Our customers run small milling and drilling machines and want to cut work at exact angles. We need a hand-cranked rotary table that can be used lying flat or standing upright.

1. Volume is 1,500 a year. Factory cost should be no more than 150 euros.
2. The round working face is at least 130 mm across. Lying flat, it stands no more than 95 mm above the machine's table.
3. Standing upright, its centre height suits our tailstocks, which adjust from 90 to 110 mm.
4. The machine's table has 14 mm T-slots, 50 to 60 mm apart, and takes M12 bolts. It must align to these slots both ways up.
5. The face takes DIN 508 M12 nuts for 14 mm slots. The centre takes a Morse 2 shank 64 mm long.
6. Everything fits in a plan of 380 x 230 mm, with handles in any position. Lying flat, the crank may hang over the table's edge. Standing upright, it must turn clear of the table.
7. Mass is no more than 15 kg.
8. It carries 1,000 N flat, and 500 N upright with the load's centre 50 mm out from the face.
9. One turn of the crank gives a whole number of degrees. Angles read to 15 seconds of arc. Free play at the face is no more than 6 minutes, and wear can be taken up.
10. It turns work against 30 N m with no more than 40 N at the crank. The cut must never drive the crank.
11. It can be locked against 30 N m with no more than 100 N on any handle.
12. The face can be moved half a turn in under 15 seconds.
13. Chips and coolant are everywhere. Daily oiling is done from outside.
14. We machine iron castings and make machine accessories. Our gear cutter feeds only straight across a blank, and we cannot grind threads.

# The design

**What the cut and the work ask for**

Four load cases set the sizes.

- Flat: 1,000 N straight down.
- Upright: 500 N hangs 50 mm in front of the face and tries to tip the face off its bearing and the table off the machine.
- Turning: 30 N m from the cutter, on a wheel of 45 mm pitch radius, is 30 / 0.045 = 667 N at the teeth.
- Locked: the same 30 N m, held by friction.

**Choosing how to turn, free and hold the platter**

| Question | Chosen | Alternative | Why it loses |
|---|---|---|---|
| Drive | single-start worm, 90 teeth, 4° a turn | 12-tooth pinion on the same wheel | 7.5:1 needs 30 / 7.5 / 0.05 = 80 N even at a 50 mm crank, and the cut can drive it back |
| Half a turn in 15 s | worm swings out of mesh | cranking only | 45 turns at two a second take 22 s |
| Moving the worm | eccentric sleeve | sliding carriage | needs guideways and gibs; the sleeve needs only round fits |
| Platter bearing | flat iron ring | rolling bearing | adds a bought bearing against the cost aim, for a slow, lightly loaded face |
| Locking | two clamps on the rim | leave it to the worm | the work could rattle through the gear play |
| Standing upright | foot cast on the body | separate angle bracket | two 150 x 150 x 20 mm iron plates weigh 6.5 kg; the foot weighs under 2 kg |

**A ring that carries and a plate that holds down**

The 150 mm platter rests on a ring between radii 58 and 75 mm. Less its oil groove, that is about 6,300 mm², so 1,000 N gives 0.16 MPa. The body's ring stands 53 mm above the base and the platter is 33 mm thick, which puts the face at 86 mm.

A 36 mm spindle centres the platter in a 26 mm long bore. A retaining plate under the bore runs with 0.03 mm play. Upright, the moment about the middle of that bore is 500 N x 111 mm = 55 N m. Ring and plate resist it across about 100 mm, so the plate pulls with about 0.55 kN on four M4 screws.

The load also overhangs the foot's edge by 58 mm. The two M12 bolts sit 13.5 mm inside that edge and share at most 500 x 58 / 13.5 = 2.1 kN.

Their 25 mm collar nuts reach in to 50 - 12.5 = 37.5 mm from the middle when the machine's slots are 50 mm apart. The foot's back is hollowed round the platter, so a foot 20 mm thick would give a flat seat only from about 46 mm out, which suits slots 58 mm apart or more. The seats are therefore milled until the foot is 15 mm thick, and are flat from about 36 mm out. The load bends the foot at the bolts with 500 N x 71.5 mm = 36 N m. The 13 mm of iron beside each bolt slot give 2 x 13 x 15² / 6 = 975 mm³, so the stress is about 37 MPa, where plain grey iron breaks at 150 MPa or more.

**Worm and wheel on our own machines**

Module 1 with a 20 mm worm gives a 55 mm centre distance and a lead angle of 2.9°. At that angle friction stops the wheel from driving the worm.

The wheel is hobbed straight across, so it touches the worm in a narrow zone. Flank pressure at 30 N m is estimated at 1,000 to 1,100 MPa, too much for a soft bronze wheel. The wheel is therefore nitrided ductile iron. The worm is finish-cut in tempered steel and nitrided, because it cannot be ground afterwards.

**Swinging 2 mm deep teeth apart**

The shaft lies 3 mm off the sleeve's axis. Turning the sleeve by about 60° moves the worm 3 x sin 60° = 2.6 mm outward, which clears the 2 mm tooth overlap. A stop screw sets the mesh and takes up wear, and a lock screw holds the sleeve. The 30 mm cross bore also lets the 22 mm worm pass: offset by 3 mm, it needs 28 mm.

Worm thrust goes through a shoulder or a bronze washer into the sleeve. The sleeve's flange passes it to the body or to a threaded keeper ring.

**The crank has only 45 mm to swing in**

Upright, the platter axis stands 100 mm high and the worm 55 mm from it, which leaves 45 mm above the machine's table. A 35 mm crank with a 15.5 mm grip reaches 42.75 mm.

This costs hand force. With friction of 0.1, the worm needs 667 N x 10 mm x tan 8.8° = 1.03 N m and its thrust face about 0.63 N m. Together they take 47 N at the grip. With the other bearings the estimate is 55 N. Fingers round the grip would also be crushed in the 2.2 mm left above the machine's table.

The worm must therefore move to the side away from the foot, 155 mm above the machine's table, where a 50 mm crank has room and needs 55 x 35 / 50 = 39 N. But 1,000 N on the face adds ring friction of about 1,000 N x 0.1 x 0.067 m = 6.7 N m, which makes it 38.5 x 36.7 / 30 = 47 N. Needle thrust bearings in place of the worm's plain thrust faces would save about 15 N. They aren't in the model yet, and the result must be tested with 1,000 N on the face. Clamps and index plate then need new places, and the plan grows to about 335 x 215 mm. Upright, the ring's oil will run down away from the worm, which therefore needs a ball oiler of its own.

**Reading 15 seconds**

One turn is 14,400 seconds of arc. Lines every 15 seconds would mean 960 on the dial, 0.18 mm apart at 54 mm diameter. Instead the dial has 120 lines of 2 minutes, and a 12-part vernier divides these into 10 seconds. The platter's rim carries whole degrees.

**Locking at the rim**

Each M8 clamp screw presses a block whose heel stands on the body and whose toe presses on the platter's lip. A pull of 100 N gives an estimated 2.4 kN in the screw, of which about 44% reaches the toe. With friction of 0.12 on the ring and under the toes, two clamps hold 2 x 1,050 N x 0.12 x 0.139 m = 35 N m.

**Materials and processes for 1,500 a year**

| Pieces | Material | Process and what it asks |
|---|---|---|
| Body, platter | cast iron | sand cast, machined, ground; the body has 1° draft and 2.5 mm stock |
| Spindle | 16MnCr5 | turned, case-hardened, ground; grinding reliefs |
| Worm wheel | ductile iron | turned, hobbed, nitrided; hub below the tooth roots |
| Worm shaft | 42CrMo4 | turned, worm cut, nitrided, journal ground; centres at both ends |
| Eccentric sleeve | cast iron | turned, reamed off centre, honed |
| Thrust washer | bronze CuSn12 | turned |
| Handwheel | aluminium A356 | gravity die cast; draft in the dish |
| Keeper ring, collar, dial, grip, end washer | 11SMnPb30 | turned |
| Retaining plate, lock and clamp screws | C45 | turned |
| Lever, clamp handles, grip screw | 42CrMo4 | turned |
| Clamp blocks, locating keys | C45 | milled from flat bar |
| Index plate | stainless 304 | laser-cut and rolled |

Cap and set screws, nuts, locknuts, drain plugs, the lock's cross bar, the parallel key and two ball oilers are bought.

**Building it from the platter outward**

1. Seal the drain plugs into the body, and press one oiler into the body and one into the platter.
2. Screw spindle and wheel to the platter, lower it into the body and fit the retaining plate from below.
3. Put the shaft into the sleeve and add washer and locknuts. Slide it in with the worm swung away, then turn it into mesh.
4. Set the keeper ring and stop screw, then fit the lock.
5. Add collar, lever, dial, handwheel and grip.
6. Fit the clamps and index plate and set zero. Pack four locating keys.

**Against the brief**

The model that follows still has its worm beside the foot. Release waits for the worm's move, its needle thrust bearings, the platter seal and lower drain, and the sums and tests named below.

| Target | Verdict |
|---|---|
| 150 euros | not costed; plain bearings, round drive parts and bought fasteners serve it, but the sum must be done before release |
| Face 130 mm; height 95 mm | met: 150 and 86 mm; the grip of the 50 mm crank will rise to 91 mm |
| Centre height 90 to 110 mm | met: 100 mm |
| Machine slots and bolts | met: 14 mm keyways both ways; flat, one M12 bolt in the fork and the user's own strap clamp in the foot's pocket hold it; upright, the M12 collar nuts sit flat for slots 50 to 60 mm apart |
| M12 T-nuts, Morse 2 | met: four 14 mm slots; socket 66.5 mm long |
| 380 x 230 mm | met: about 335 x 202 mm, and 335 x 215 mm once the worm has moved |
| Crank clear when upright | missed by 0.3 mm with the worm swung out and the grip at its lowest, so the grip is turned upward first; in mesh it clears by 2.2 mm, too little for fingers; the worm's move answers both |
| 15 kg | met: 13 kg |
| 1,000 N flat, 500 N upright | to be tested; the loads worked above are low |
| Whole degrees; 15 seconds | met: 4° a turn; reads 10 seconds |
| Play 6 minutes, adjustable | estimated 4 minutes, to be tested; stop screw, locknuts and keeper ring adjust it |
| 40 N for 30 N m | missed: about 55 N; 40 N gives about 22 N m; the 50 mm crank should bring it to about 39 N, but to 47 N with 1,000 N on the face, so the worm needs needle thrust bearings too; to be tested with the face loaded |
| No back-driving | to be tested under vibration; the 2.9° lead angle holds by friction at rest |
| Lock 30 N m with 100 N | to be tested; 35 N m estimated |
| Half a turn in 15 s | to be tested |
| Chips and coolant | open: platter seal and lower drain still to be drawn, then tested |
| Oiling from outside | met with the worm beside the foot: two ball oilers; once it has moved, the worm needs a third |

The trade-offs are plain. The short crank buys the low centre height, but has to go. The straight-cut wheel suits our machine but runs at high flank pressure; whether nitrided ductile iron stands it must be worked out, and its wear tested at 30 N m, before release. The T-slots are 18 mm deep, shallower than standard, which keeps the platter thin. There are no running seals, so coolant that creeps in must be drained through two plugs. Flat, these face the machine's table; upright, they sit about 40 mm above the gear room's lowest point. A seal round the platter and a drain on the foot's side must be added. Lying flat, the crank's grip reaches up to 11 mm below the base, and 26 mm with the 50 mm crank, so the crank has to overhang the machine's table.

design.py (build123d, millimetres) builds the pieces and their assembly, and ends with product, the parts list, where each made piece names the folder of its shop programs. Its other words: bodies: what moves as one, the first standing still; joins: how the copies of a body hold; joints: a tree, each at 0 in the pose drawn; after: joints that move first; holds_by: the pair that keeps a setting, or hand, or load; stops: copies that meet at the end of a range; couples: gears, screws, belts and cables; order: each copy with the way it comes from, and how far; show: about six seconds of the product at work; stands: false if it is held, hung or bolted down; mounted: what a wall, door or bench holds; beside: lies by the product; carries: the load of its use; yearly: how many are made in a year; spec: the ratings, loads, sizes and flows of such a product; turn: leaves its place by turning. Part 1 of 2:

FILE: design.py
"""Horizontal-vertical rotary table, 150 mm, 90:1, with a worm that swings out of mesh."""
from math import acos, asin, atan, cos, degrees, hypot, radians, sin, tan

from build123d import *


PITCH = {3: 0.5, 4: 0.7, 5: 0.8, 6: 1, 8: 1.25, 36: 1.5}  # ISO metric coarse; M36 is fine
CORE = {3: 2.5, 4: 3.3, 5: 4.2, 6: 5, 8: 6.8, 36: 34.5}
CLEAR = {4: 4.5, 5: 5.5, 6: 6.6, 8: 8.5}
RUNNING, LOCATING, END_PLAY, PRESS = 0.04, 0.02, 0.03, 0.03
HONED, DRIVE_PLAY = 0.015, 0.01  # ground journals in honed bores; end play of worm and sleeve, as their nuts are set
RELIEF_W, RELIEF_DEEP, RELIEF_R = 2, 0.9, 0.75  # at shoulders; rounded on hardened pieces

# Body
STOCK, DRAFT, CAST_R = 2.5, 1, 3
DRUM_R, RING_Z = 76, 53
FLANGE_R, FLANGE_Z = 80, 15
FORK_W, FORK_Y, FORK_SLOT_W, FORK_BOLT_Y = 63, -102, 16, -89.5
FORK_SEAT_W, FORK_SEAT_Y, FORK_SEAT_Z = 26, -90.5, 13.5  # for a DIN 6331 collar nut M12
BLOCK_W, DECK_Z = 151, 52
FOOT_Y, FOOT_T, FOOT_Z, FOOT_SWEEP_R, FOOT_EDGE = 100, 15, 78, 92, 1.5  # thickness at the nuts' seats
FOOT_SLOT_X, FOOT_SLOT_Z, FOOT_SLOT_L, FOOT_SLOT_W = 55, 64.5, 25, 14  # for M12 bolts
FOOT_SEAT_X, FOOT_SEAT_Z, FOOT_SEAT_W, FOOT_SEAT_STOCK = 33, 50.5, 12, 6.5  # milled behind the slots, for DIN 6331 collar nuts M12
STRAP_W, STRAP_H, STRAP_Z, STRAP_DEEP, STRAP_R = 40, 18, 18, 14, 6.5  # a strap clamp in this pocket holds the foot's end down
HOUSING_R, HOUSING_X = 22.5, 97
LUG_ANGLES, LUG_W, LUG_R, LUG_Z = (-20, 160), 26, 91, 37
ROOM_R, ROOM_Z, BOSS_R, BOSS_Z = 58, 18, 27, 39  # gear room and bearing boss
WELL_R, WELL_Z, FLUTE_D, FLUTE_DEEP = 25, 38, 10, 0.6  # oil well on the boss, and oil flute down its bore
PLUG_R, PLUG_ANGLES, PLUG_L, PLUG_SUNK = 42, (20, 160), 10, 1  # sealed drain plugs shut the gear room
RECESS_D, RECESS_Z = 54, 12  # for the retaining plate
POCKETS, POCKET_Z = [(-48, 74, 32, 32), (46, 84, 40, 14)], 24  # x, y, length, width under the deck
OIL_R, OIL_GROOVE_DEEP, SPILL_DEEP, OIL_D = 66, 1, 0.8, 3
OIL_WAY_D, DRIP_R, DRIP_D = 5, 22, 2  # from the rim's oiler to the spindle's bearing
KEYWAY_W, KEYWAY_DEEP, KEY_THREAD = 14, 3, 7
BASE_KEYS_Y, FOOT_KEYS_Z = (-60, 80), (9.5, 45)
OILER_D, OILER_L, OILER_PRESS, OILER_X, OILER_Y = 6, 6, 0.02, 68, 52

# Platter; its heights count from the underside
PLATTER_R, PLATTER_H, PLATTER_ANGLE = 75, 33, 41
GROOVE_R, LIP_H, GROOVE_TOP = 70, 10.5, 18
SLOT_W, SLOT_HEAD_W, SLOT_HEAD_H, SLOT_DEEP, SLOT_END_R, SLOT_EDGE = 14, 24, 9, 18, 39, 0.6  # for DIN 508 T-nuts 14, M12; shallower than DIN 650
FACE_RINGS, FACE_RING_DEEP = (25, 37.5, 50, 62.5), 0.8
RIM_OILER_ANGLE, RIM_OILER_H, RIM_OILER_DEEP, OIL_WAY_L = 225, 25.5, 11, PLATTER_R - DRIP_R
TICK_ANGLE, DEGREE_TICK_DEEP, FINE_TICK_DEEP = 60, 0.2, 0.1  # vee-cut hairlines
DEGREE_TICKS = (4.5, 2.5, 2.5, 2.5, 2.5, 3.5, 2.5, 2.5, 2.5, 2.5)  # lengths through ten degrees

# Spindle, worm wheel and retaining plate
SPINDLE_D, SPIGOT_H, SPINDLE_FLANGE_D, SPINDLE_FLANGE_T, SPINDLE_PCD, SPINDLE_SCREW_L = 36, 26, 60, 8, 48, 16
RETAINER_Z, JACK_GAP, JACK_L = RECESS_Z - RING_Z - END_PLAY, 0.5, 6  # jack screws across the gap set the platter's lift
SPINDLE_END = RETAINER_Z + JACK_GAP
MORSE_D, MORSE_TAPER = 17.78, 0.05  # Morse 2 socket, ISO 296
MORSE_SMALL_D = MORSE_D - MORSE_TAPER * (SPIGOT_H - SPINDLE_END)
MODULE, TEETH, PRESSURE_ANGLE = 1, 90, 14.5  # the low angle keeps two or three teeth in contact
BACKLASH = 0.005  # off the teeth of worm and wheel each, as the stop screw sets the mesh
WHEEL_H, WHEEL_FACE, WHEEL_HUB_D, WHEEL_PCD, WHEEL_SCREW_L = 27, 14, 84, 73, 35
WHEEL_D, WHEEL_RELIEF_D = MODULE * (TEETH + 2), 61
PLATTER_THREAD = 11
RETAINER_D, RETAINER_T, RETAINER_BORE, RETAINER_PCD, RETAINER_SCREW_L, RETAINER_THREAD = 50, 6, 16, 26, 12, 8

# Worm shaft and eccentric sleeve; stations are x from the platter's axis
WORM_PITCH_D, WORM_L, WORM_NECK_D = 20, 28, 17
AXIS_Y, SLEEVE_Z, ECCENTRIC = (MODULE * TEETH + WORM_PITCH_D) / 2, 30, 3
LEAD_ANGLE = degrees(asin(MODULE / WORM_PITCH_D))
WHEEL_PITCH_R = MODULE * TEETH / 2 / cos(radians(LEAD_ANGLE))
WORM_D, WORM_ROOT_D, WORM_LEAD = WORM_PITCH_D + 2 * MODULE, WORM_PITCH_D - 2.5 * MODULE, radians(360) * WHEEL_PITCH_R / TEETH
WORM_GAP = WORM_LEAD / 2 + BACKLASH - 2 * (AXIS_Y - WHEEL_PITCH_R - WORM_ROOT_D / 2) * tan(radians(PRESSURE_ANGLE))  # at the root
WORM_PHASE = WORM_LEAD * ((90 - PLATTER_ANGLE) * TEETH / 360 % 1 - 0.5)  # a gap of the thread lies here on the shaft's +x side
SHAFT_Z = SLEEVE_Z + ECCENTRIC
SLEEVE_D, SLEEVE_X, SLEEVE_NECK_D, SLEEVE_OUT, NOSE_D, NOSE_L = 30, 27, 31.4, 10, 25, 9
SLEEVE_IN = HOUSING_X - SLEEVE_X
SOCKET_D, SOCKET_DEEP, SOCKET_THREAD, SLEEVE_FLANGE_D, SLEEVE_FLANGE_T = 36, 12.6, 10.3, 34.2, 4.6  # the sleeve's flange lies in the housing's threaded socket
KEEPER_D, KEEPER_T, KEEPER_GAP = 45, 8.8, 0.2  # the keeper ring is screwed in until the flange has no play
KEEPER_SPIGOT = KEEPER_GAP + SOCKET_DEEP - SLEEVE_FLANGE_T - DRIVE_PLAY
KEEPER_BORE, KEEPER_PCD, KEEPER_SCREW_L = SLEEVE_NECK_D + 0.2, 39, 8  # two set screws against the housing lock the ring
BORE_END_X = -18
JOURNAL_D, THRUST_COLLAR_X, THRUST_WASHER_D, THRUST_WASHER_T = 16, 22, 24, 3
NUT_D, NUT_PITCH, NUT_AF, NUT_T = 14, 1.5, 21, 7
NOSE_X = HOUSING_X + SLEEVE_OUT
WASHER_X = NOSE_X + NOSE_L + DRIVE_PLAY
NUT_X = WASHER_X + THRUST_WASHER_T
HUB_X = NUT_X + 2 * NUT_T
JOURNAL_END, NUT_THREAD = 117.5, (120, 133.5)
SEAT_D, SHAFT_END, SHAFT_THREAD, CENTRE_HOLE_D, WORM_CENTRE_D = 12, 160, 11, 7, 4
KEY_W, KEY_L, KEY_X, KEY_IN_SHAFT, KEY_IN_HUB = 4, 12, 140.5, 2.5, 1.8  # DIN 6885
STOP_X, STOP_DROP, STOP_FLAT, STOP_FLAT_W = 81, 8, 11, 5.5  # the stop screw meets a flat on the sleeve, below its axis
STOP_D, STOP_L, STOP_SEAT, STOP_SEAT_D, STOP_THREAD = 4, 16, 21.5, 10, 12  # it is set and locked from behind the housing
STOP_EDGE = STOP_FLAT + 0.5, STOP_DROP - STOP_D / 2  # thrown out, the flat meets this edge of the screw's point
SWING = round(degrees(atan(STOP_EDGE[1] / STOP_EDGE[0]) + acos(STOP_FLAT / hypot(*STOP_EDGE))), 1)
LOCK_X, LOCK_SHANK, LOCK_HEAD_D, LOCK_HEAD_H, BAR_D, BAR_L, BAR_H = 77, 9.5, 10, 10, 5, 24, 14.5
LOCK_TRACK_W, LOCK_TRACK_DEEP = 6, 0.3  # the lock's tip bears below the sleeve's running face

# Collar, dial, handwheel and grip
DIAL_D, COLLAR_L, COLLAR_SCREW_Z, COLLAR_SCREW_ANGLE, SET_SCREW_L = 54, 13, 5, 102, 12
LEVER_ANGLE, LEVER_Z, LEVER_D, LEVER_THREAD, LEVER_SEAT_R, LEVER_SPOT_D = 25, 8, 6.5, 9, 26, 7
LEVER_L = 16
VERNIER_STEP, VERNIER_TICKS = 2.75, (4, 2.5, 2.5, 3.2, 2.5, 2.5, 4, 2.5, 2.5, 3.2, 2.5, 2.5, 4)  # 10 seconds each
DIAL_L, DIAL_GAP, DIAL_SCREW_Z, DIAL_SCREW_ANGLE, KNURL_Z = 27, 0.2, 16.5, 184, 19.5
DIAL_LINE_Z, DIAL_LINE_W, DIAL_LINE_D = 12, 0.8, 53.2
DIAL_STEP, DIAL_TICKS = 3, (4.8, 3.2, 3.2, 3.2, 3.2)  # 2 minutes each
DIAL_X = NOSE_X + COLLAR_L + DIAL_GAP
NUT_ROOM, HUB_RELIEF_D, HUB_RELIEF_L = 1.5, 15, 2  # the hub sits on the locknuts, which may be 1.2 thinner together
HUB_D, HUB_L = 28, DIAL_X + DIAL_L + NUT_ROOM - HUB_X
HANDWHEEL_D, RIM_BACK, RIM_FRONT, RIM_EDGE, BACK_D = 82, 18, 30, 1.2, 40
DISH_D, DISH_Z, DISH_DRAFT, CENTRE_D, CENTRE_Z = 56, 24, 10, 27, 28.5
CRANK_R = 35
BASE_Z = HANDWHEEL_D / 2 - SHAFT_Z  # the handwheel reaches this far below the base, over the edge of the machine's table
END_WASHER_D, END_WASHER_T, END_SCREW_L = 22, 3, 12
GRIP_L, GRIP_ROOT_D, GRIP_D, GRIP_WAIST, GRIP_BLEND_R, GRIP_BORE, GRIP_CBORE, GRIP_PLAY = 50, 10.5, 15.5, 25, 100, 8, 10.5, 0.3
GRIP_HEAD_D, GRIP_HEAD_H, GRIP_THREAD = 10, 4, 12
DRIVER_W, DRIVER_DEEP = 1.5, 1.8  # screwdriver slots

# Clamps, index plate and locating keys
CLAMP_R, CLAMP_H, CLAMP_GAP, HEEL_W, HEEL_H = 82.5, 15, 0.5, 2, 0.5
CLAMP_HEAD_D, CLAMP_HEAD_H, CLAMP_SHANK, CLAMP_TURN = 12, 14, 29, 90
CLAMP_LIFT = PITCH[8] * CLAMP_TURN / 360
HANDLE_ANGLE, HANDLE_H, HANDLE_SEAT, HANDLE_THREAD, HANDLE_SPOT_D = 99, 8, 4.5, 9.5, 8
HANDLE_L, HANDLE_ROOT_D, HANDLE_D, HANDLE_TAPER_L = 39, 7.5, 11, 22
INDEX_ANGLE, INDEX_R, INDEX_T, INDEX_W, INDEX_H, INDEX_Z = -52, 75.5, 1, 35, 19, 37
INDEX_SEAT_ARC, INDEX_SEAT_W, INDEX_SEAT_Z = 32, 10, 26
INDEX_SLOT_X, INDEX_SLOT_L, INDEX_SCREW_ARC, INDEX_SCREW_L = 7.5, 11, 7.5, 8
POINTER_W, POINTER_SHOULDER, POINTER_TIP, NOTCH_W, NOTCH_DEEP = 5, 12.5, 17, 3, 1.5
TENON_L, TENON_H, TENON_EDGE, TENON_CBORE_D, TENON_CBORE_DEEP, TENON_SCREW_L = 16, 7, 0.8, 8, 4.5, 8
SPARES_AT, SPARES_ANGLE, SPARES_STEP, SPARE_SCREWS_AT = (99, -38.5), 41, 20.5, (-2, -21)

UP, DOWN = (Align.CENTER, Align.CENTER, Align.MIN), (Align.CENTER, Align.CENTER, Align.MAX)


def chamfered(points):
    """Corners (r, z) of a half section; a corner (r, z, c) is broken by c."""
    corners = []
    for k, (r, z, *c) in enumerate(points):
        if not c:
            corners.append((r, z))
            continue
        for other in points[k - 1], points[(k + 1) % len(points)]:
            step = (Vector(other[:2]) - Vector(r, z)).normalized() * c[0]
            corners.append((r + step.X, z + step.Y))
    return corners


def half_section(points, round_at=()):
    """round_at: radii of the grooves whose corners are rounded."""
    with BuildSketch(Plane.XZ) as section:
        Polygon(*chamfered(points), align=None)
        for r in round_at:
            fillet(section.vertices().filter_by_position(Axis.X, r - 0.01, r + 0.01), RELIEF_R)
    return section.sketch


def radial(angle, r, z):
    """A place on a round face, with z pointing outward."""
    return Rot(Z=angle) * Location((r, 0, z), (0, 90, 0))


def drill_depth(d, thread):
    return thread + 2 * PITCH[d]


def tapped(d, thread):
    """A blind thread with its core hole, open at z = 0."""
    with BuildPart() as hole:
        Cylinder(d / 2, 1, align=UP)
        Cylinder(d / 2, thread, align=DOWN)
        Cylinder(CORE[d] / 2, drill_depth(d, thread), align=DOWN)
    return hole.part


def ticks(r, deep, start, step, lengths):
    """Scale marks along a round face, rising from z = 0."""
    half = 2 * deep * tan(radians(TICK_ANGLE / 2))
    vee = Face(Wire.make_polygon([(r - deep, 0), (r + deep, -half), (r + deep, half)]))
    return [Rot(Z=start + k * step) * Solid.extrude(vee, (0, 0, length)) for k, length in enumerate(lengths)]


def stud(d, length):
    """Half section of a threaded end that stands on a shoulder at z = 0: relief, thread, chamfered tip."""
    root, relief = d / 2 - 0.7 * PITCH[d], max(2, 1.6 * PITCH[d])
    return [(root, 0), (root, relief), (d / 2, relief), (d / 2, length, 0.7 * PITCH[d]), (0, length)]


def make_casting():
    """The body as it leaves the sand, with stock on base, both sides of the foot, ring, boss and housing."""
    parting, top, lean = Plane.XY.offset(-STOCK), RING_Z + STOCK, tan(radians(DRAFT))
    with BuildPart() as drum:
        with BuildSketch(parting) as plan:  # base flange with the forked lug
            Circle(FLANGE_R)
            with Locations((0, FORK_Y / 2)):
                RectangleRounded(FORK_W, -FORK_Y, 6)
            fillet([v for v in plan.vertices() if FORK_Y + 10 < v.Y < 0], 10)
            with Locations((0, FORK_BOLT_Y - FORK_SLOT_W / 2)):
                SlotCenterToCenter(FORK_SLOT_W, FORK_SLOT_W, rotation=90, mode=Mode.SUBTRACT)
            fillet(plan.vertices().group_by(Axis.Y)[0].sort_by(Axis.X)[1:3], 2)
        extrude(amount=STOCK + FLANGE_Z, taper=DRAFT)
        fillet(drum.edges().group_by(Axis.Z)[-1], 1.5)
        with Locations((0, 0, FLANGE_Z)):
            Cone(DRUM_R + (top - FLANGE_Z) * lean, DRUM_R, top - FLANGE_Z, align=UP, rotation=(0, 0, 90))
        fillet(drum.edges(Select.LAST).sort_by(Axis.Z)[0], 1.4)
        with BuildSketch(Plane.XY.offset(LUG_Z)):  # clamp lugs
            RectangleRounded(2 * LUG_R + 0.6, LUG_W + 0.6, 2.5, rotation=LUG_ANGLES[0])
        lugs = extrude(amount=top - LUG_Z, taper=DRAFT, mode=Mode.PRIVATE)
        add(lugs.fillet(2, lugs.edges().group_by(Axis.Z)[0]))
        fillet(drum.edges(Select.NEW).filter_by_position(Axis.Z, 0, RING_Z), CAST_R)
    with BuildPart() as deck_space:
        with BuildSketch(Plane.XY.offset(DECK_Z)):
            Rectangle(2 * BLOCK_W, 2 * (FOOT_Y - FOOT_T - FOOT_SEAT_STOCK))
            Circle(FOOT_SWEEP_R)
        extrude(amount=FOOT_Z, taper=-DRAFT)
        fillet(deck_space.edges().group_by(Axis.Z)[0], CAST_R)
    with BuildPart() as casting:
        with BuildSketch(Plane.YZ.offset(HOUSING_X + STOCK + 1)):  # worm housing
            with Locations((AXIS_Y, SLEEVE_Z)):
                Circle(HOUSING_R)
                Trapezoid(2 * (HOUSING_R + (SLEEVE_Z + STOCK) * lean), SLEEVE_Z + STOCK, 90 - DRAFT, align=(Align.CENTER, Align.MAX))
        extrude(amount=-HOUSING_X / 2)
        split(bisect_by=Plane((HOUSING_X + STOCK + 1, 0, -STOCK), z_dir=(-1, 0, -lean)))
        with BuildSketch(parting):  # deck and upright foot
            with Locations((0, FOOT_Y + STOCK + 1.5)):
                Rectangle(BLOCK_W, FOOT_Y, align=(Align.CENTER, Align.MAX))
        extrude(amount=FOOT_Z + 2 * STOCK, taper=DRAFT)
        fillet(casting.edges(Select.NEW).filter_by_position(Axis.Z, 0, FOOT_Z), CAST_R)
        add(deck_space.part, mode=Mode.SUBTRACT)
        fillet([e for e in casting.edges() if abs(e.center().Z - DECK_Z) < 0.01 and BLOCK_W / 2 - 2 < abs(e.center().X) < HOUSING_X], 2)
        add(drum.part)
        with BuildSketch(Plane.XZ) as room:
            Polygon((0, top), (0, BOSS_Z + STOCK), (BOSS_R, BOSS_Z + STOCK), (BOSS_R + 1, ROOM_Z), (ROOM_R - 1.5, ROOM_Z), (ROOM_R, top), align=None)
            fillet(room.vertices().group_by(Axis.Y)[0], 4)
        revolve(axis=Axis.Z, mode=Mode.SUBTRACT)
        with BuildSketch(parting):
            for x, y, length, width in POCKETS:
                with Locations((x, y)):
                    RectangleRounded(length, width, 5)
        extrude(amount=STOCK + POCKET_Z, taper=2 * DRAFT, mode=Mode.SUBTRACT)
        fillet(casting.edges().filter_by_position(Axis.Z, POCKET_Z - 0.01, POCKET_Z + 0.01).filter_by(Plane.XY), CAST_R)
    return casting.part


FOOT_TOP_X, FLUTE_X = BLOCK_W / 2 - (STOCK + FOOT_Z) * tan(radians(DRAFT)), (SPINDLE_D - FLUTE_D) / 2 + FLUTE_DEEP


def make_body():
    with BuildPart() as body:
        add(make_casting())
        # seat for the index plate
        with BuildSketch(Plane.XY.offset(INDEX_SEAT_Z)):
            SlotArc(Edge.make_circle(INDEX_R + INDEX_SEAT_W / 2, start_angle=INDEX_ANGLE - INDEX_SEAT_ARC / 2, end_angle=INDEX_ANGLE + INDEX_SEAT_ARC / 2), INDEX_SEAT_W)
        extrude(amount=RING_Z, mode=Mode.SUBTRACT)
        with Locations(*[radial(INDEX_ANGLE + side * INDEX_SCREW_ARC, INDEX_R, INDEX_Z) for side in (-1, 1)]):
            add(tapped(4, INDEX_SCREW_L + 1), mode=Mode.SUBTRACT)
        # base, foot, housing face, and top of the foot with its broken ends
        with Locations((HOUSING_X, FOOT_Y, 0)):
            Box(300, 300, FOOT_Z, align=(Align.MAX, Align.MAX, Align.MIN), mode=Mode.INTERSECT)
        with BuildSketch(Plane.XZ.offset(-FOOT_Y)):
            with Locations((-FOOT_TOP_X, FOOT_Z), (FOOT_TOP_X, FOOT_Z)):
                RegularPolygon(FOOT_EDGE, 4)
        extrude(amount=FOOT_T + FOOT_SEAT_STOCK, mode=Mode.SUBTRACT)
        # bearing ring, clamp lugs, boss with its oil well, and centre bore
        with BuildSketch(Plane.XY.offset(RING_Z)):
            Circle(DRUM_R + 1)
            Rectangle(2 * LUG_R + 2, LUG_W + 4 * CAST_R, rotation=LUG_ANGLES[0])
        extrude(amount=STOCK, mode=Mode.SUBTRACT)
        revolve(half_section([(0, 0), (RECESS_D / 2, 0), (RECESS_D / 2, RECESS_Z), (SPINDLE_D / 2, RECESS_Z), (SPINDLE_D / 2, WELL_Z), (WELL_R, WELL_Z),
                              (WELL_R, BOSS_Z), (BOSS_R + 1, BOSS_Z), (BOSS_R + 1, RING_Z), (0, RING_Z)]), Axis.Z, mode=Mode.SUBTRACT)
        # the flute oils journal and retaining plate; the ring's groove spills on to the worm
        with Locations((FLUTE_X, 0, WELL_Z)):
            Hole(FLUTE_D / 2, WELL_Z - RECESS_Z)
        revolve(half_section([(OIL_R - OIL_GROOVE_DEEP, RING_Z), (OIL_R, RING_Z - OIL_GROOVE_DEEP), (OIL_R + OIL_GROOVE_DEEP, RING_Z)]), Axis.Z, mode=Mode.SUBTRACT)
        with BuildSketch(Plane.XZ.offset(-OIL_R)):
            with Locations((0, RING_Z)):
                RegularPolygon(SPILL_DEEP, 4)
        extrude(amount=OIL_R - AXIS_Y, mode=Mode.SUBTRACT)
        with Locations((0, 0, RING_Z)), PolarLocations(CLAMP_R, 2, LUG_ANGLES[0]):
            Hole(8 / 2, RING_Z - LUG_Z)
        with Locations(*[Rot(Z=angle) * Pos(PLUG_R, 0, ROOM_Z) for angle in PLUG_ANGLES]):
            Hole(8 / 2, ROOM_Z)
        # seats for the nuts on fork and foot
        with BuildSketch(Plane.XY.offset(FORK_SEAT_Z)):
            with Locations((0, FORK_SEAT_Y - FORK_SEAT_W / 2)):
                SlotCenterToCenter(FORK_SEAT_W, FORK_SEAT_W, rotation=90)
        extrude(amount=FLANGE_Z, mode=Mode.SUBTRACT)
        with BuildSketch(Plane.XY.offset(FOOT_SEAT_Z)):
            with Locations(*[(side * (FOOT_SEAT_X + HOUSING_X) / 2, FOOT_Y - FOOT_T - FOOT_SEAT_W / 2) for side in (-1, 1)]):
                SlotCenterToCenter(HOUSING_X - FOOT_SEAT_X, FOOT_SEAT_W)
        extrude(amount=FOOT_Z, mode=Mode.SUBTRACT)
        # keyways with their screw holes, the foot's bolt slots and its clamp pocket
        Box(KEYWAY_W, 300, 2 * KEYWAY_DEEP, mode=Mode.SUBTRACT)
        with Locations((0, FOOT_Y, 0)):
            Box(KEYWAY_W, 2 * KEYWAY_DEEP, 300, mode=Mode.SUBTRACT)
        with Locations(*[Location((0, y, KEYWAY_DEEP), (180, 0, 0)) for y in BASE_KEYS_Y],
                       *[Location((0, FOOT_Y - KEYWAY_DEEP, z), (-90, 0, 0)) for z in FOOT_KEYS_Z]):
            add(tapped(4, KEY_THREAD), mode=Mode.SUBTRACT)
        with BuildSketch(Plane.XZ.offset(-FOOT_Y)):
            with Locations((-FOOT_SLOT_X, FOOT_SLOT_Z), (FOOT_SLOT_X, FOOT_SLOT_Z)):
                SlotOverall(FOOT_SLOT_L, FOOT_SLOT_W)
        extrude(amount=FOOT_T + 1, mode=Mode.SUBTRACT)
        with BuildSketch(Plane.XZ.offset(-FOOT_Y)):
            with Locations((0, STRAP_Z + STRAP_H / 2)):
                RectangleRounded(STRAP_W, STRAP_H, STRAP_R)
        extrude(amount=STRAP_DEEP, mode=Mode.SUBTRACT)
        # cross bore and socket for the sleeve, with holes for stop screw, lock and oiler
        with Locations(Location((HOUSING_X, AXIS_Y, SLEEVE_Z), (0, 90, 0))):
            CounterBoreHole(SLEEVE_D / 2, CORE[SOCKET_D] / 2, SOCKET_DEEP, HOUSING_X - BORE_END_X)
            Hole(SOCKET_D / 2, SOCKET_THREAD)
        with Locations(Location((STOP_X, AXIS_Y + STOP_SEAT, SLEEVE_Z - STOP_DROP), (-90, 0, 0))):
            Cylinder(STOP_SEAT_D / 2, FOOT_T, align=UP, mode=Mode.SUBTRACT)
            Hole(STOP_D / 2, STOP_THREAD)
        with Locations((LOCK_X, AXIS_Y, RING_Z)):
            Hole(6 / 2, RING_Z - SLEEVE_Z - SLEEVE_D / 3)
        with Locations((OILER_X, OILER_Y, RING_Z)):
            Hole(OILER_D / 2, RING_Z - SLEEVE_Z - SLEEVE_D / 3)
    return body.part


PLATTER = [(SPINDLE_D / 2, 0, 0.6), (PLATTER_R, 0), (PLATTER_R, LIP_H), (GROOVE_R, LIP_H), (GROOVE_R, GROOVE_TOP), (PLATTER_R, GROOVE_TOP),
           (PLATTER_R, PLATTER_H, 0.8), (SPINDLE_D / 2, PLATTER_H, 0.8)]


def make_platter():
    with BuildPart() as platter:
        revolve(half_section(PLATTER), Axis.Z)
        for r in FACE_RINGS:
            revolve(half_section([(r - FACE_RING_DEEP, PLATTER_H), (r, PLATTER_H - FACE_RING_DEEP), (r + FACE_RING_DEEP, PLATTER_H)]), Axis.Z, mode=Mode.SUBTRACT)
        # T-slots: throat, head room and broken edge
        length = PLATTER_R - SLOT_END_R
        for width, z, height, taper in ((SLOT_W, PLATTER_H - SLOT_DEEP, SLOT_DEEP, 0), (SLOT_HEAD_W, PLATTER_H - SLOT_DEEP, SLOT_HEAD_H, 0),
                                        (SLOT_W, PLATTER_H - SLOT_EDGE, SLOT_EDGE, -45)):
            with BuildSketch(Plane.XY.offset(z)):
                with PolarLocations(SLOT_END_R + length / 2, 4):
                    SlotCenterToCenter(length, width)
            extrude(amount=height, taper=taper, mode=Mode.SUBTRACT)
        with PolarLocations(SPINDLE_PCD / 2, 4), Locations(Rot(X=180)):
            add(tapped(5, PLATTER_THREAD), mode=Mode.SUBTRACT)
        with PolarLocations(WHEEL_PCD / 2, 4, 45), Locations(Rot(X=180)):
            add(tapped(5, PLATTER_THREAD), mode=Mode.SUBTRACT)
        # oil way from the rim, with branches down to the bearing ring and to the spindle
        with Locations(radial(RIM_OILER_ANGLE, PLATTER_R, RIM_OILER_H)):
            CounterBoreHole(OIL_WAY_D / 2, OILER_D / 2, RIM_OILER_DEEP, OIL_WAY_L)
            with Locations((0, 0, -OIL_WAY_L)):  # the drill's point
                Cone(0, OIL_WAY_D / 2, 0.3 * OIL_WAY_D, align=DOWN, mode=Mode.SUBTRACT)
        with Locations(*[Rot(Z=RIM_OILER_ANGLE) * Pos(r, 0) for r in (OIL_R, DRIP_R)]):
            Cylinder(OIL_D / 2, RIM_OILER_H, align=UP, mode=Mode.SUBTRACT)
        add(ticks(PLATTER_R, DEGREE_TICK_DEEP, 0, 1, DEGREE_TICKS * 36), mode=Mode.SUBTRACT)
    return platter.part


def spindle_section(stock=0):
    """stock: what is left on the ground faces."""
    spigot, journal, flange = ((d - play) / 2 + stock for d, play in ((SPINDLE_D, LOCATING), (SPINDLE_D, HONED), (SPINDLE_FLANGE_D, LOCATING)))
    neck, under = SPINDLE_D / 2 - RELIEF_DEEP, -SPINDLE_FLANGE_T
    return [(MORSE_SMALL_D / 2 - stock, SPINDLE_END), (journal, SPINDLE_END, 0.8 + stock), (journal, under - RELIEF_W), (neck, under - RELIEF_W), (neck, under),
            (flange, under, 0.8 + stock), (flange, stock / 2, 0.5 + stock), (neck, stock / 2), (neck, RELIEF_W), (spigot, RELIEF_W), (spigot, SPIGOT_H, 0.4 + stock),
            (MORSE_D / 2 - stock, SPIGOT_H, 1 + stock)]


def make_spindle():
    with BuildPart() as spindle:
        revolve(half_section(spindle_section(), [SPINDLE_D / 2 - RELIEF_DEEP]), Axis.Z)
        with PolarLocations(SPINDLE_PCD / 2, 4):
            Hole(CLEAR[5] / 2)
        with PolarLocations(DRIP_R, 4, 45):  # one of them always lies under the platter's oil way
            Hole(DRIP_D / 2)
        with Locations(Location((0, 0, SPINDLE_END), (180, 0, 0))), PolarLocations(RETAINER_PCD / 2, 4, 45):
            add(tapped(4, RETAINER_THREAD), mode=Mode.SUBTRACT)
    return spindle.part


def make_worm_wheel():
    base_r = WHEEL_PITCH_R * cos(radians(PRESSURE_ANGLE))
    twist = degrees(WHEEL_FACE * tan(radians(LEAD_ANGLE)) / WHEEL_PITCH_R)

    def flank(r, side):
        involute = [tan(a) - a for a in (radians(PRESSURE_ANGLE), acos(base_r / r))]
        return Vector(r, 0).rotate(Axis.Z, side * degrees((WORM_LEAD / 2 - BACKLASH) / 2 / WHEEL_PITCH_R + involute[0] - involute[1]))

    radii = WHEEL_PITCH_R - 1.25 * MODULE, WHEEL_PITCH_R, WHEEL_D / 2
    with BuildSketch() as gear:
        with BuildLine():
            for k in range(TEETH):
                up, down = ([flank(r, side).rotate(Axis.Z, k * 360 / TEETH) for r in radii] for side in (-1, 1))
                ThreePointArc(*up)
                Line(up[-1], down[-1])
                ThreePointArc(*down)
                Line(down[0], up[0].rotate(Axis.Z, 360 / TEETH))
        make_face()
    with BuildPart() as wheel:
        loft([Location((0, 0, z), (0, 0, turn)) * gear.face() for z, turn in ((-WHEEL_H, -twist / 2), (WHEEL_FACE - WHEEL_H, twist / 2))], ruled=True)
        Cylinder(WHEEL_HUB_D / 2, WHEEL_H - WHEEL_FACE, align=DOWN)
        Hole(SPINDLE_FLANGE_D / 2)
        with Locations((0, 0, -WHEEL_H)):
            Cylinder(WHEEL_RELIEF_D / 2, WHEEL_FACE, align=UP, mode=Mode.SUBTRACT)
        with PolarLocations(WHEEL_PCD / 2, 4, 45):
            Hole(CLEAR[5] / 2)
    return wheel.part


def washer_section(outer, bore, thickness):
    return [(bore / 2, 0), (outer / 2, 0), (outer / 2, thickness, 0.5), (bore / 2, thickness)]


RETAINER = washer_section(RETAINER_D, RETAINER_BORE, RETAINER_T)


def make_retaining_plate():
    with BuildPart() as plate:
        revolve(half_section(RETAINER), Axis.Z)
        with PolarLocations(RETAINER_PCD / 2, 4, 45):
            Hole(CLEAR[4] / 2)
        with PolarLocations(RETAINER_PCD / 2, 4):
            Hole(4 / 2)
    return plate.part


def shaft_section(stock=0):
    """stock: what is left on the ground faces."""
    journal, seat = (JOURNAL_D - HONED) / 2 + stock, (SEAT_D - LOCATING) / 2 + stock
    neck, root = JOURNAL_D / 2 - RELIEF_DEEP, NUT_D / 2 - 0.65 * NUT_PITCH
    return [(0, -WORM_L / 2), (WORM_D / 2, -WORM_L / 2, 1), (WORM_D / 2, WORM_L / 2), (WORM_NECK_D / 2, WORM_L / 2), (WORM_NECK_D / 2, THRUST_COLLAR_X),
            (WORM_D / 2, THRUST_COLLAR_X), (WORM_D / 2, SLEEVE_X), (neck, SLEEVE_X), (neck, SLEEVE_X + RELIEF_W), (journal, SLEEVE_X + RELIEF_W),
            (journal, JOURNAL_END, 0.5 + stock), (root, JOURNAL_END), (root, NUT_THREAD[0]), (NUT_D / 2, NUT_THREAD[0]), (NUT_D / 2, NUT_THREAD[1] - 1),
            (seat, NUT_THREAD[1]), (seat, SHAFT_END, 0.5 + stock), (0, SHAFT_END)]


def make_worm_shaft():
    first = WORM_PHASE - 5 * WORM_LEAD
    with BuildPart() as groove:  # one turn of the worm's gap, right hand
        flare = 3 * MODULE * tan(radians(PRESSURE_ANGLE))
        r0, r1 = WORM_ROOT_D / 2, WORM_ROOT_D / 2 + 3 * MODULE
        sweep(half_section([(r0, -WORM_GAP / 2), (r1, -WORM_GAP / 2 - flare), (r1, WORM_GAP / 2 + flare), (r0, WORM_GAP / 2)]),
              Edge.make_helix(WORM_LEAD, WORM_LEAD, WORM_PITCH_D / 2), is_frenet=True)
    with BuildPart() as shaft:
        revolve(half_section(shaft_section(), [WORM_NECK_D / 2, JOURNAL_D / 2 - RELIEF_DEEP]), Axis.Z)
        for turn in range(11):
            with Locations((0, 0, first + turn * WORM_LEAD)):
                add(groove.part, mode=Mode.SUBTRACT)
        with BuildSketch(Plane.YZ.offset(SEAT_D / 2 - KEY_IN_SHAFT)):
            with Locations((0, KEY_X)):
                SlotOverall(KEY_L, KEY_W, rotation=90)
        extrude(amount=KEY_W, mode=Mode.SUBTRACT)
        with Locations((0, 0, SHAFT_END)):
            add(tapped(6, SHAFT_THREAD), mode=Mode.SUBTRACT)
            CounterSinkHole(6 / 2, CENTRE_HOLE_D / 2, 2, 60)
        with Locations((0, 0, -WORM_L / 2)):  # the journal is ground between centres, true to the worm
            Cone(WORM_CENTRE_D / 2, 0, WORM_CENTRE_D / 2 / tan(radians(30)), align=UP, mode=Mode.SUBTRACT)
    return shaft.part


SLEEVE_R = (SLEEVE_D - RUNNING) / 2
TRACK_R, TRACK = SLEEVE_R - LOCK_TRACK_DEEP, [LOCK_X - HOUSING_X + side * LOCK_TRACK_W / 2 for side in (-1, 1)]
SLEEVE = [(0, -SLEEVE_IN), (SLEEVE_R, -SLEEVE_IN, 1), (SLEEVE_R, TRACK[0]), (TRACK_R, TRACK[0]), (TRACK_R, TRACK[1]), (SLEEVE_R, TRACK[1]),
          (SLEEVE_R, -SOCKET_DEEP - RELIEF_W), (TRACK_R, -SOCKET_DEEP - RELIEF_W), (TRACK_R, -SOCKET_DEEP), (SLEEVE_FLANGE_D / 2, -SOCKET_DEEP, 0.3),
          (SLEEVE_FLANGE_D / 2, SLEEVE_FLANGE_T - SOCKET_DEEP), (SLEEVE_NECK_D / 2, SLEEVE_FLANGE_T - SOCKET_DEEP), (SLEEVE_NECK_D / 2, SLEEVE_OUT), (0, SLEEVE_OUT)]
NOSE_R = (NOSE_D - RUNNING) / 2


def make_sleeve():
    """z = 0 is the housing's face. The flange takes the worm's thrust: inward to the socket's floor, outward to the keeper ring."""
    with BuildPart() as sleeve:
        revolve(half_section(SLEEVE), Axis.Z)
        with Locations((0, ECCENTRIC, SLEEVE_OUT)):
            add(turned([(0, 0), (NOSE_R, 0), (NOSE_R, NOSE_L, 0.5), (0, NOSE_L)]))
            Hole(JOURNAL_D / 2)
        # this flat meets the stop screw at both ends of the swing
        with Locations((STOP_FLAT, 0, STOP_X - HOUSING_X)):
            Box(SLEEVE_D, SLEEVE_D, STOP_FLAT_W, align=(Align.MIN, Align.CENTER, Align.CENTER), mode=Mode.SUBTRACT)
        with Locations(Location((OILER_Y - AXIS_Y, SLEEVE_R, OILER_X - HOUSING_X), (-90, 0, 0))):
            Hole(OIL_D / 2, SLEEVE_R - ECCENTRIC)
    return sleeve.part


THRUST_WASHER = washer_section(THRUST_WASHER_D, JOURNAL_D + 0.2, THRUST_WASHER_T)
END_WASHER = washer_section(END_WASHER_D, CLEAR[6], END_WASHER_T)


def turned(section):
    with BuildPart() as piece:
        revolve(half_section(section), Axis.Z)
    return piece.part


def make_thrust_washer():
    return turned(THRUST_WASHER)


def make_end_washer():
    return turned(END_WASHER)


KEEPER = [(KEEPER_BORE / 2, -KEEPER_T), (KEEPER_D / 2, -KEEPER_T, 0.5), (KEEPER_D / 2, 0, 0.3), *stud(SOCKET_D, KEEPER_SPIGOT)[:-1], (KEEPER_BORE / 2, KEEPER_SPIGOT)]


def make_keeper_ring():
    with BuildPart() as ring:
        revolve(half_section(KEEPER), Axis.Z)
        with PolarLocations(KEEPER_PCD / 2, 2):
            Cylinder(3 / 2, KEEPER_T, align=DOWN, mode=Mode.SUBTRACT)
    return ring.part


LOCK_SCREW = [(0, -LOCK_HEAD_H), (LOCK_HEAD_D / 2, -LOCK_HEAD_H, 0.5), (LOCK_HEAD_D / 2, 0), *stud(6, LOCK_SHANK)]


def make_lock_screw():
    with BuildPart() as screw:
        revolve(half_section(LOCK_SCREW), Axis.Z)
        with Locations(radial(90, 0, LOCK_SHANK - BAR_H)):
            Hole((BAR_D - PRESS) / 2)
    return screw.part


COLLAR = [(NOSE_D / 2, 0, 0.5), (DIAL_D / 2, 0, 2), (DIAL_D / 2, COLLAR_L), (NOSE_D / 2, COLLAR_L, 0.5)]
VERNIER_START = 90 - LEVER_ANGLE - 6 * VERNIER_STEP


def make_vernier_collar():
    """The lever's hole lies on +x."""
    with BuildPart() as collar:
        revolve(half_section(COLLAR), Axis.Z)
        with Locations(radial(COLLAR_SCREW_ANGLE, DIAL_D / 2, COLLAR_SCREW_Z)):
            Hole(4 / 2, DIAL_D / 3)
        with Locations(radial(0, DIAL_D / 2, LEVER_Z)):
            CounterBoreHole(5 / 2, LEVER_SPOT_D / 2, DIAL_D / 2 - LEVER_SEAT_R, DIAL_D / 3)
        with Locations(Location((0, 0, COLLAR_L), (180, 0, 0))):
            add(ticks(DIAL_D / 2, FINE_TICK_DEEP, -VERNIER_START, -VERNIER_STEP, VERNIER_TICKS), mode=Mode.SUBTRACT)
    return collar.part


LEVER = [(0, -LEVER_L), (LEVER_D / 2, -LEVER_L, 0.6), (LEVER_D / 2, 0), *stud(5, LEVER_THREAD)]


def make_lever():
    return turned(LEVER)


DIAL = [(HUB_D / 2, 0), (DIAL_D / 2, 0), (DIAL_D / 2, DIAL_LINE_Z), (DIAL_LINE_D / 2, DIAL_LINE_Z), (DIAL_LINE_D / 2, DIAL_LINE_Z + DIAL_LINE_W),
        (DIAL_D / 2, DIAL_LINE_Z + DIAL_LINE_W), (DIAL_D / 2, DIAL_L, 0.8), (HUB_D / 2, DIAL_L, 0.6)]


def make_dial():
    # knurled from KNURL_Z to its end; the band is drawn plain
    with BuildPart() as dial:
        revolve(half_section(DIAL), Axis.Z)
        with Locations(radial(DIAL_SCREW_ANGLE, DIAL_D / 2, DIAL_SCREW_Z)):
            Hole(4 / 2, DIAL_D / 3)
        add(ticks(DIAL_D / 2, FINE_TICK_DEEP, 0, DIAL_STEP, DIAL_TICKS * 24), mode=Mode.SUBTRACT)
    return dial.part


HUB_R = (HUB_D - RUNNING) / 2
HANDWHEEL_BACK = [(HUB_R, 0, 0.5), (HUB_R, HUB_L), (BACK_D / 2, HUB_L), (DISH_D / 2, RIM_BACK), (HANDWHEEL_D / 2, RIM_BACK, RIM_EDGE), (HANDWHEEL_D / 2, RIM_FRONT, RIM_EDGE)]
HANDWHEEL = [(SEAT_D / 2, 0), *HANDWHEEL_BACK, (SEAT_D / 2, RIM_FRONT)]


def handwheel_dish(height):
    """The ring-shaped hollow in the face, left as cast, up to that height over its floor."""
    lean = height * tan(radians(DISH_DRAFT))
    with BuildPart() as dish:
        with BuildSketch(Plane.XZ) as section:
            Polygon((CENTRE_D / 2, DISH_Z), (DISH_D / 2 - 1, DISH_Z), (DISH_D / 2 - 1 + lean, DISH_Z + height), (CENTRE_D / 2 - lean, DISH_Z + height), align=None)
            fillet(section.vertices().group_by(Axis.Y)[0], 2.5)
        revolve(axis=Axis.Z)
    return dish.part


def make_handwheel():
    with BuildPart() as wheel:
        revolve(half_section(HANDWHEEL), Axis.Z)
        add(handwheel_dish(RIM_FRONT - DISH_Z), mode=Mode.SUBTRACT)
        with Locations((0, 0, CENTRE_Z)):
            Cylinder(CENTRE_D / 2, RIM_FRONT, align=UP, mode=Mode.SUBTRACT)
        Cylinder(HUB_RELIEF_D / 2, HUB_RELIEF_L, align=UP, mode=Mode.SUBTRACT)
        Box(SEAT_D / 2 + KEY_IN_HUB, KEY_W, RIM_FRONT, align=(Align.MIN, Align.CENTER, Align.MIN), mode=Mode.SUBTRACT)
        with Locations((CRANK_R, 0, RIM_FRONT)):
            Hole(6 / 2)
    return wheel.part


GRIP_SEAT = GRIP_L - GRIP_HEAD_H - GRIP_PLAY
GRIP = [(GRIP_BORE / 2, 0), (GRIP_ROOT_D / 2, 0), (GRIP_D / 2, GRIP_WAIST), (GRIP_D / 2, GRIP_L, 0.8), (GRIP_CBORE / 2, GRIP_L), (GRIP_CBORE / 2, GRIP_SEAT), (GRIP_BORE / 2, GRIP_SEAT)]


def make_grip():
    with BuildPart() as grip:
        with BuildSketch(Plane.XZ) as section:
            Polygon(*chamfered(GRIP), align=None)
            fillet(section.vertices().sort_by_distance((GRIP_D / 2, GRIP_WAIST))[0], GRIP_BLEND_R)
        revolve(axis=Axis.Z)
    return grip.part


GRIP_SCREW = [(0, -GRIP_L), (GRIP_HEAD_D / 2, -GRIP_L, 0.5), (GRIP_HEAD_D / 2, GRIP_HEAD_H - GRIP_L), (GRIP_BORE / 2 - 0.1, GRIP_HEAD_H - GRIP_L),
              (GRIP_BORE / 2 - 0.1, 0), *stud(6, GRIP_THREAD)]


def make_grip_screw():
    with BuildPart() as screw:
        revolve(half_section(GRIP_SCREW), Axis.Z)
        with Locations((0, 0, -GRIP_L)):
            Box(GRIP_HEAD_D, DRIVER_W, DRIVER_DEEP, align=UP, mode=Mode.SUBTRACT)
    return screw.part


def make_clamp_block():
    """The screw is at the origin; the heel stands on the lug and the toe lies on the platter's lip."""
    back = LUG_R - CLAMP_R
    with BuildPart() as block:
        with Locations((back, 0, 0)):
            Box(LUG_W, LUG_W, CLAMP_H, align=(Align.MAX, Align.CENTER, Align.MIN))
        with Locations((-CLAMP_R, 0, 0)):
            Cylinder(GROOVE_R + CLAMP_GAP, CLAMP_H, align=UP, mode=Mode.SUBTRACT)
            Cylinder(PLATTER_R + CLAMP_GAP, LIP_H, align=UP, mode=Mode.SUBTRACT)
        with Locations((back - HEEL_W, 0, 0)):
            Box(LUG_W, LUG_W, HEEL_H, align=(Align.MAX, Align.CENTER, Align.MIN), mode=Mode.SUBTRACT)
        Hole(CLEAR[8] / 2)
    return block.part


CLAMP_SCREW = [(0, -CLAMP_HEAD_H), (CLAMP_HEAD_D / 2, -CLAMP_HEAD_H, 0.6), (CLAMP_HEAD_D / 2, 0), *stud(8, CLAMP_SHANK)]


def make_clamp_screw():
    with BuildPart() as screw:
        revolve(half_section(CLAMP_SCREW), Axis.Z)
        # the hole is timed to the thread, so that the handle points outward when tight; it is tapped right through
        with Locations(radial(0, HANDLE_SEAT, -HANDLE_H)):
            Hole(6 / 2)
            Cylinder(HANDLE_SPOT_D / 2, 2, align=UP, mode=Mode.SUBTRACT)
    return screw.part


HANDLE = [(0, -HANDLE_L), (HANDLE_D / 2, -HANDLE_L, 1), (HANDLE_D / 2, -HANDLE_TAPER_L), (HANDLE_ROOT_D / 2, -2), (HANDLE_ROOT_D / 2, 0), *stud(6, HANDLE_THREAD)]


def make_clamp_handle():
    return turned(HANDLE)


def index_outline():
    with BuildSketch() as outline:
        RectangleRounded(INDEX_W, INDEX_H, 2.5)
        with Locations((0, INDEX_H / 2)):
            Rectangle(POINTER_W + 2 * NOTCH_W, 2 * NOTCH_DEEP, mode=Mode.SUBTRACT)
        Polygon((-POINTER_W / 2, 0), (POINTER_W / 2, 0), (POINTER_W / 2, POINTER_SHOULDER), (0, POINTER_TIP), (-POINTER_W / 2, POINTER_SHOULDER), align=None)
        with Locations((-INDEX_SLOT_X, 0), (INDEX_SLOT_X, 0)):
            SlotOverall(INDEX_SLOT_L, CLEAR[4], mode=Mode.SUBTRACT)
    return outline.sketch


def make_index_plate():
    with BuildPart() as plate:
        extrude(Plane.YZ * index_outline(), 5, both=True)
        with Locations((-INDEX_R, 0, 0)):
            Cylinder(INDEX_R + INDEX_T, 2 * INDEX_W, mode=Mode.INTERSECT)
            Cylinder(INDEX_R, 2 * INDEX_W, mode=Mode.SUBTRACT)
    return plate.part


def make_locating_key():
    with BuildPart() as key:
        Box(TENON_L, KEYWAY_W - LOCATING, TENON_H, align=UP)
        chamfer(key.edges().filter_by(Axis.Z), TENON_EDGE)
        with Locations((0, 0, TENON_H)):
            CounterBoreHole(CLEAR[4] / 2, TENON_CBORE_D / 2, TENON_CBORE_DEEP)
    return key.part


def cap_screw(d, length):
    head, socket = {4: (7, 3), 5: (8.5, 4), 6: (10, 5)}[d]
    with BuildPart() as screw:
        revolve(half_section([(0, -length), (d / 2, -length, 0.5), (d / 2, 0), (head / 2, 0), (head / 2, d, d / 10), (0, d)]), Axis.Z)
        with BuildSketch(Plane.XY.offset(d)):
            RegularPolygon(socket / 2, 6, major_radius=False)
        extrude(amount=-0.55 * d, mode=Mode.SUBTRACT)
    return screw.part


def set_screw(d, length):
    with BuildPart() as screw:
        revolve(half_section([(0, -length), (d / 2, -length, 0.5), (d / 2, 0), (0, 0)]), Axis.Z)
        with BuildSketch():
            RegularPolygon(d / 4, 6, major_radius=False)
        extrude(amount=-2.3, mode=Mode.SUBTRACT)
    return screw.part


def hex_nut(d, across_flats, thickness):
    with BuildPart() as nut:
        with BuildSketch():
            RegularPolygon(across_flats / 2, 6, major_radius=False)
            Circle(d / 2, mode=Mode.SUBTRACT)
        extrude(amount=thickness)
    return nut.part


def parallel_key():
    with BuildPart() as key:
        with BuildSketch(Plane.YZ):
            SlotOverall(KEY_L, KEY_W - LOCATING, rotation=90)  # h9
        extrude(amount=KEY_W)
    return key.part


def dowel():
    with BuildPart() as pin:
        Cylinder(BAR_D / 2, BAR_L, align=UP)
        chamfer(pin.edges().filter_by(GeomType.CIRCLE), 0.5)
    return pin.part


def ball_oiler():
    with BuildPart() as oiler:
        Cylinder((OILER_D + OILER_PRESS) / 2, OILER_L, align=DOWN)
        Hole(OIL_D / 2, 1.5)
        with Locations((0, 0, -2)):
            Sphere(1.8)
    return oiler.part

if __name__ == "__main__":
    base = Pos(Z=BASE_Z)
    table = base * Location((0, 0, RING_Z), (0, 0, PLATTER_ANGLE))
    under = [table * Rot(Z=45 + 90 * k) * Rot(X=180) for k in range(4)]
    shaft = base * Plane((0, AXIS_Y, SHAFT_Z), x_dir=(0, 1, 0), z_dir=(1, 0, 0)).location
    collar, dial, crank = shaft * Location((0, 0, NOSE_X), (0, 0, LEVER_ANGLE)), shaft * Pos(Z=DIAL_X), shaft * Pos(CRANK_R, 0, HUB_X + RIM_FRONT)
    housing = shaft * Pos(0, -ECCENTRIC, HOUSING_X)
    stop = base * Location((STOP_X, AXIS_Y, SLEEVE_Z - STOP_DROP), (-90, 0, 0))
    lock = base * Pos(LOCK_X, AXIS_Y, SLEEVE_Z + TRACK_R)
    lugs = [base * Rot(Z=angle) * Pos(CLAMP_R, 0, RING_Z) for angle in LUG_ANGLES]
    clamps = [lug * Location((0, 0, CLAMP_H + CLAMP_LIFT), (0, 0, HANDLE_ANGLE)) * Rot(X=180) for lug in lugs]
    spares = [Location(SPARES_AT, SPARES_ANGLE) * Pos(k * SPARES_STEP, 0) for k in range(4)]
    lying = Pos(*SPARE_SCREWS_AT, 3.5) * Rot(Z=-12) * Rot(Y=-90)
    oiler, nut, dial_screw, short_screw = ball_oiler(), hex_nut(NUT_D, NUT_AF, NUT_T), set_screw(4, SET_SCREW_L), cap_screw(4, TENON_SCREW_L)
    block, clamp_screw, handle, key = make_clamp_block(), make_clamp_screw(), make_clamp_handle(), make_locating_key()
    assembly = Compound(children=[
        base * make_body(),  # Body-1
        table * make_platter(),  # Platter-1
        table * make_spindle(),  # Spindle-1
        table * make_worm_wheel(),  # Worm wheel-1
        table * Pos(Z=RETAINER_Z) * Rot(X=180) * make_retaining_plate(),  # Retaining plate-1
        *[at * Rot(Z=45) * Pos(SPINDLE_PCD / 2, 0, SPINDLE_FLANGE_T) * cap_screw(5, SPINDLE_SCREW_L) for at in under],  # Spindle screw
        *[at * Pos(WHEEL_PCD / 2, 0, WHEEL_H) * cap_screw(5, WHEEL_SCREW_L) for at in under],  # Wheel screw
        *[at * Pos(RETAINER_PCD / 2, 0, RETAINER_T - RETAINER_Z) * cap_screw(4, RETAINER_SCREW_L) for at in under],  # Retainer screw
        *[at * Rot(Z=45) * Pos(RETAINER_PCD / 2, 0, JACK_L - SPINDLE_END) * set_screw(4, JACK_L) for at in under],  # Jack screw
        *[base * Rot(Z=angle) * Pos(PLUG_R, 0, PLUG_SUNK) * Rot(X=180) * set_screw(8, PLUG_L) for angle in PLUG_ANGLES],  # Drain plug
        base * Pos(OILER_X, OILER_Y, DECK_Z) * oiler,  # Ball oiler-1
        table * radial(RIM_OILER_ANGLE, PLATTER_R - 0.1, RIM_OILER_H) * oiler,  # Ball oiler-2
        housing * make_sleeve(),  # Eccentric sleeve-1
        shaft * make_worm_shaft(),  # Worm shaft-1
        shaft * Pos(Z=WASHER_X) * make_thrust_washer(),  # Thrust washer-1
        *[shaft * Pos(Z=NUT_X + k * NUT_T) * nut for k in range(2)],  # Locknut
        housing * Pos(Z=KEEPER_GAP) * Rot(X=180) * make_keeper_ring(),  # Keeper ring-1
        *[housing * Pos(side * KEEPER_PCD / 2, 0, KEEPER_SCREW_L) * set_screw(3, KEEPER_SCREW_L) for side in (-1, 1)],  # Keeper screw
        stop * Pos(Z=STOP_FLAT + STOP_L) * set_screw(STOP_D, STOP_L),  # Stop screw-1
        stop * Pos(Z=STOP_SEAT) * hex_nut(STOP_D, 7, 3.2),  # Stop nut-1
        lock * Location((0, 0, LOCK_SHANK), (180, 0, 0)) * make_lock_screw(),  # Lock screw-1
        lock * radial(90, -BAR_L / 2, BAR_H) * dowel(),  # Lock bar-1
        collar * make_vernier_collar(),  # Vernier collar-1
        collar * radial(COLLAR_SCREW_ANGLE, NOSE_R + SET_SCREW_L, COLLAR_SCREW_Z) * dial_screw,  # Set screw-1
        collar * radial(0, LEVER_SEAT_R, LEVER_Z) * Rot(X=180) * make_lever(),  # Throw-out lever-1
        dial * make_dial(),  # Minute dial-1
        dial * radial(DIAL_SCREW_ANGLE, (HUB_D - RUNNING) / 2 + SET_SCREW_L, DIAL_SCREW_Z) * dial_screw,  # Set screw-2
        shaft * Pos(SEAT_D / 2 - KEY_IN_SHAFT, 0, KEY_X) * parallel_key(),  # Parallel key-1
        shaft * Pos(Z=HUB_X) * make_handwheel(),  # Handwheel-1
        shaft * Pos(Z=HUB_X + CENTRE_Z) * make_end_washer(),  # End washer-1
        shaft * Pos(Z=HUB_X + CENTRE_Z + END_WASHER_T) * cap_screw(6, END_SCREW_L),  # End screw-1
        crank * Pos(Z=GRIP_PLAY / 2) * make_grip(),  # Crank grip-1
        crank * Rot(Z=60) * Rot(X=180) * make_grip_screw(),  # Grip screw-1
        *[lug * block for lug in lugs],  # Clamp block
        *[at * clamp_screw for at in clamps],  # Clamp screw
        *[at * radial(0, HANDLE_SEAT, -HANDLE_H) * Rot(X=180) * handle for at in clamps],  # Clamp handle
        base * Rot(Z=INDEX_ANGLE) * Pos(INDEX_R, 0, INDEX_Z) * make_index_plate(),  # Index plate-1
        *[base * radial(INDEX_ANGLE + side * INDEX_SCREW_ARC, INDEX_R + INDEX_T, INDEX_Z) * cap_screw(4, INDEX_SCREW_L) for side in (-1, 1)],  # Index screw
        *[at * key for at in spares],  # Locating key
        *[at * lying * short_screw for at in spares],  # Key screw
    ])


def copies(name, count):
    return [f"{name}-{k + 1}" for k in range(count)]


def made(folder, material, finish, *threads):
    """threads: (male, d, from, to) of each that screws into another made piece."""
    return {"folder": folder, "material": material, "finish": finish,
            "threads": [{"male": male, "d": d, "pitch": PITCH[d], "from": start, "to": end} for male, d, start, end in threads]}


def polar(r, angle, z):
    return [r * cos(radians(angle)), r * sin(radians(angle)), z]


def across(angle):
    """A way square to the worm's axis."""
    return [0, cos(radians(angle)), sin(radians(angle))]


def put(names, way=None, travel=0):
    return {"put": names, "from": way, "travel": travel} if way else {"put": names}
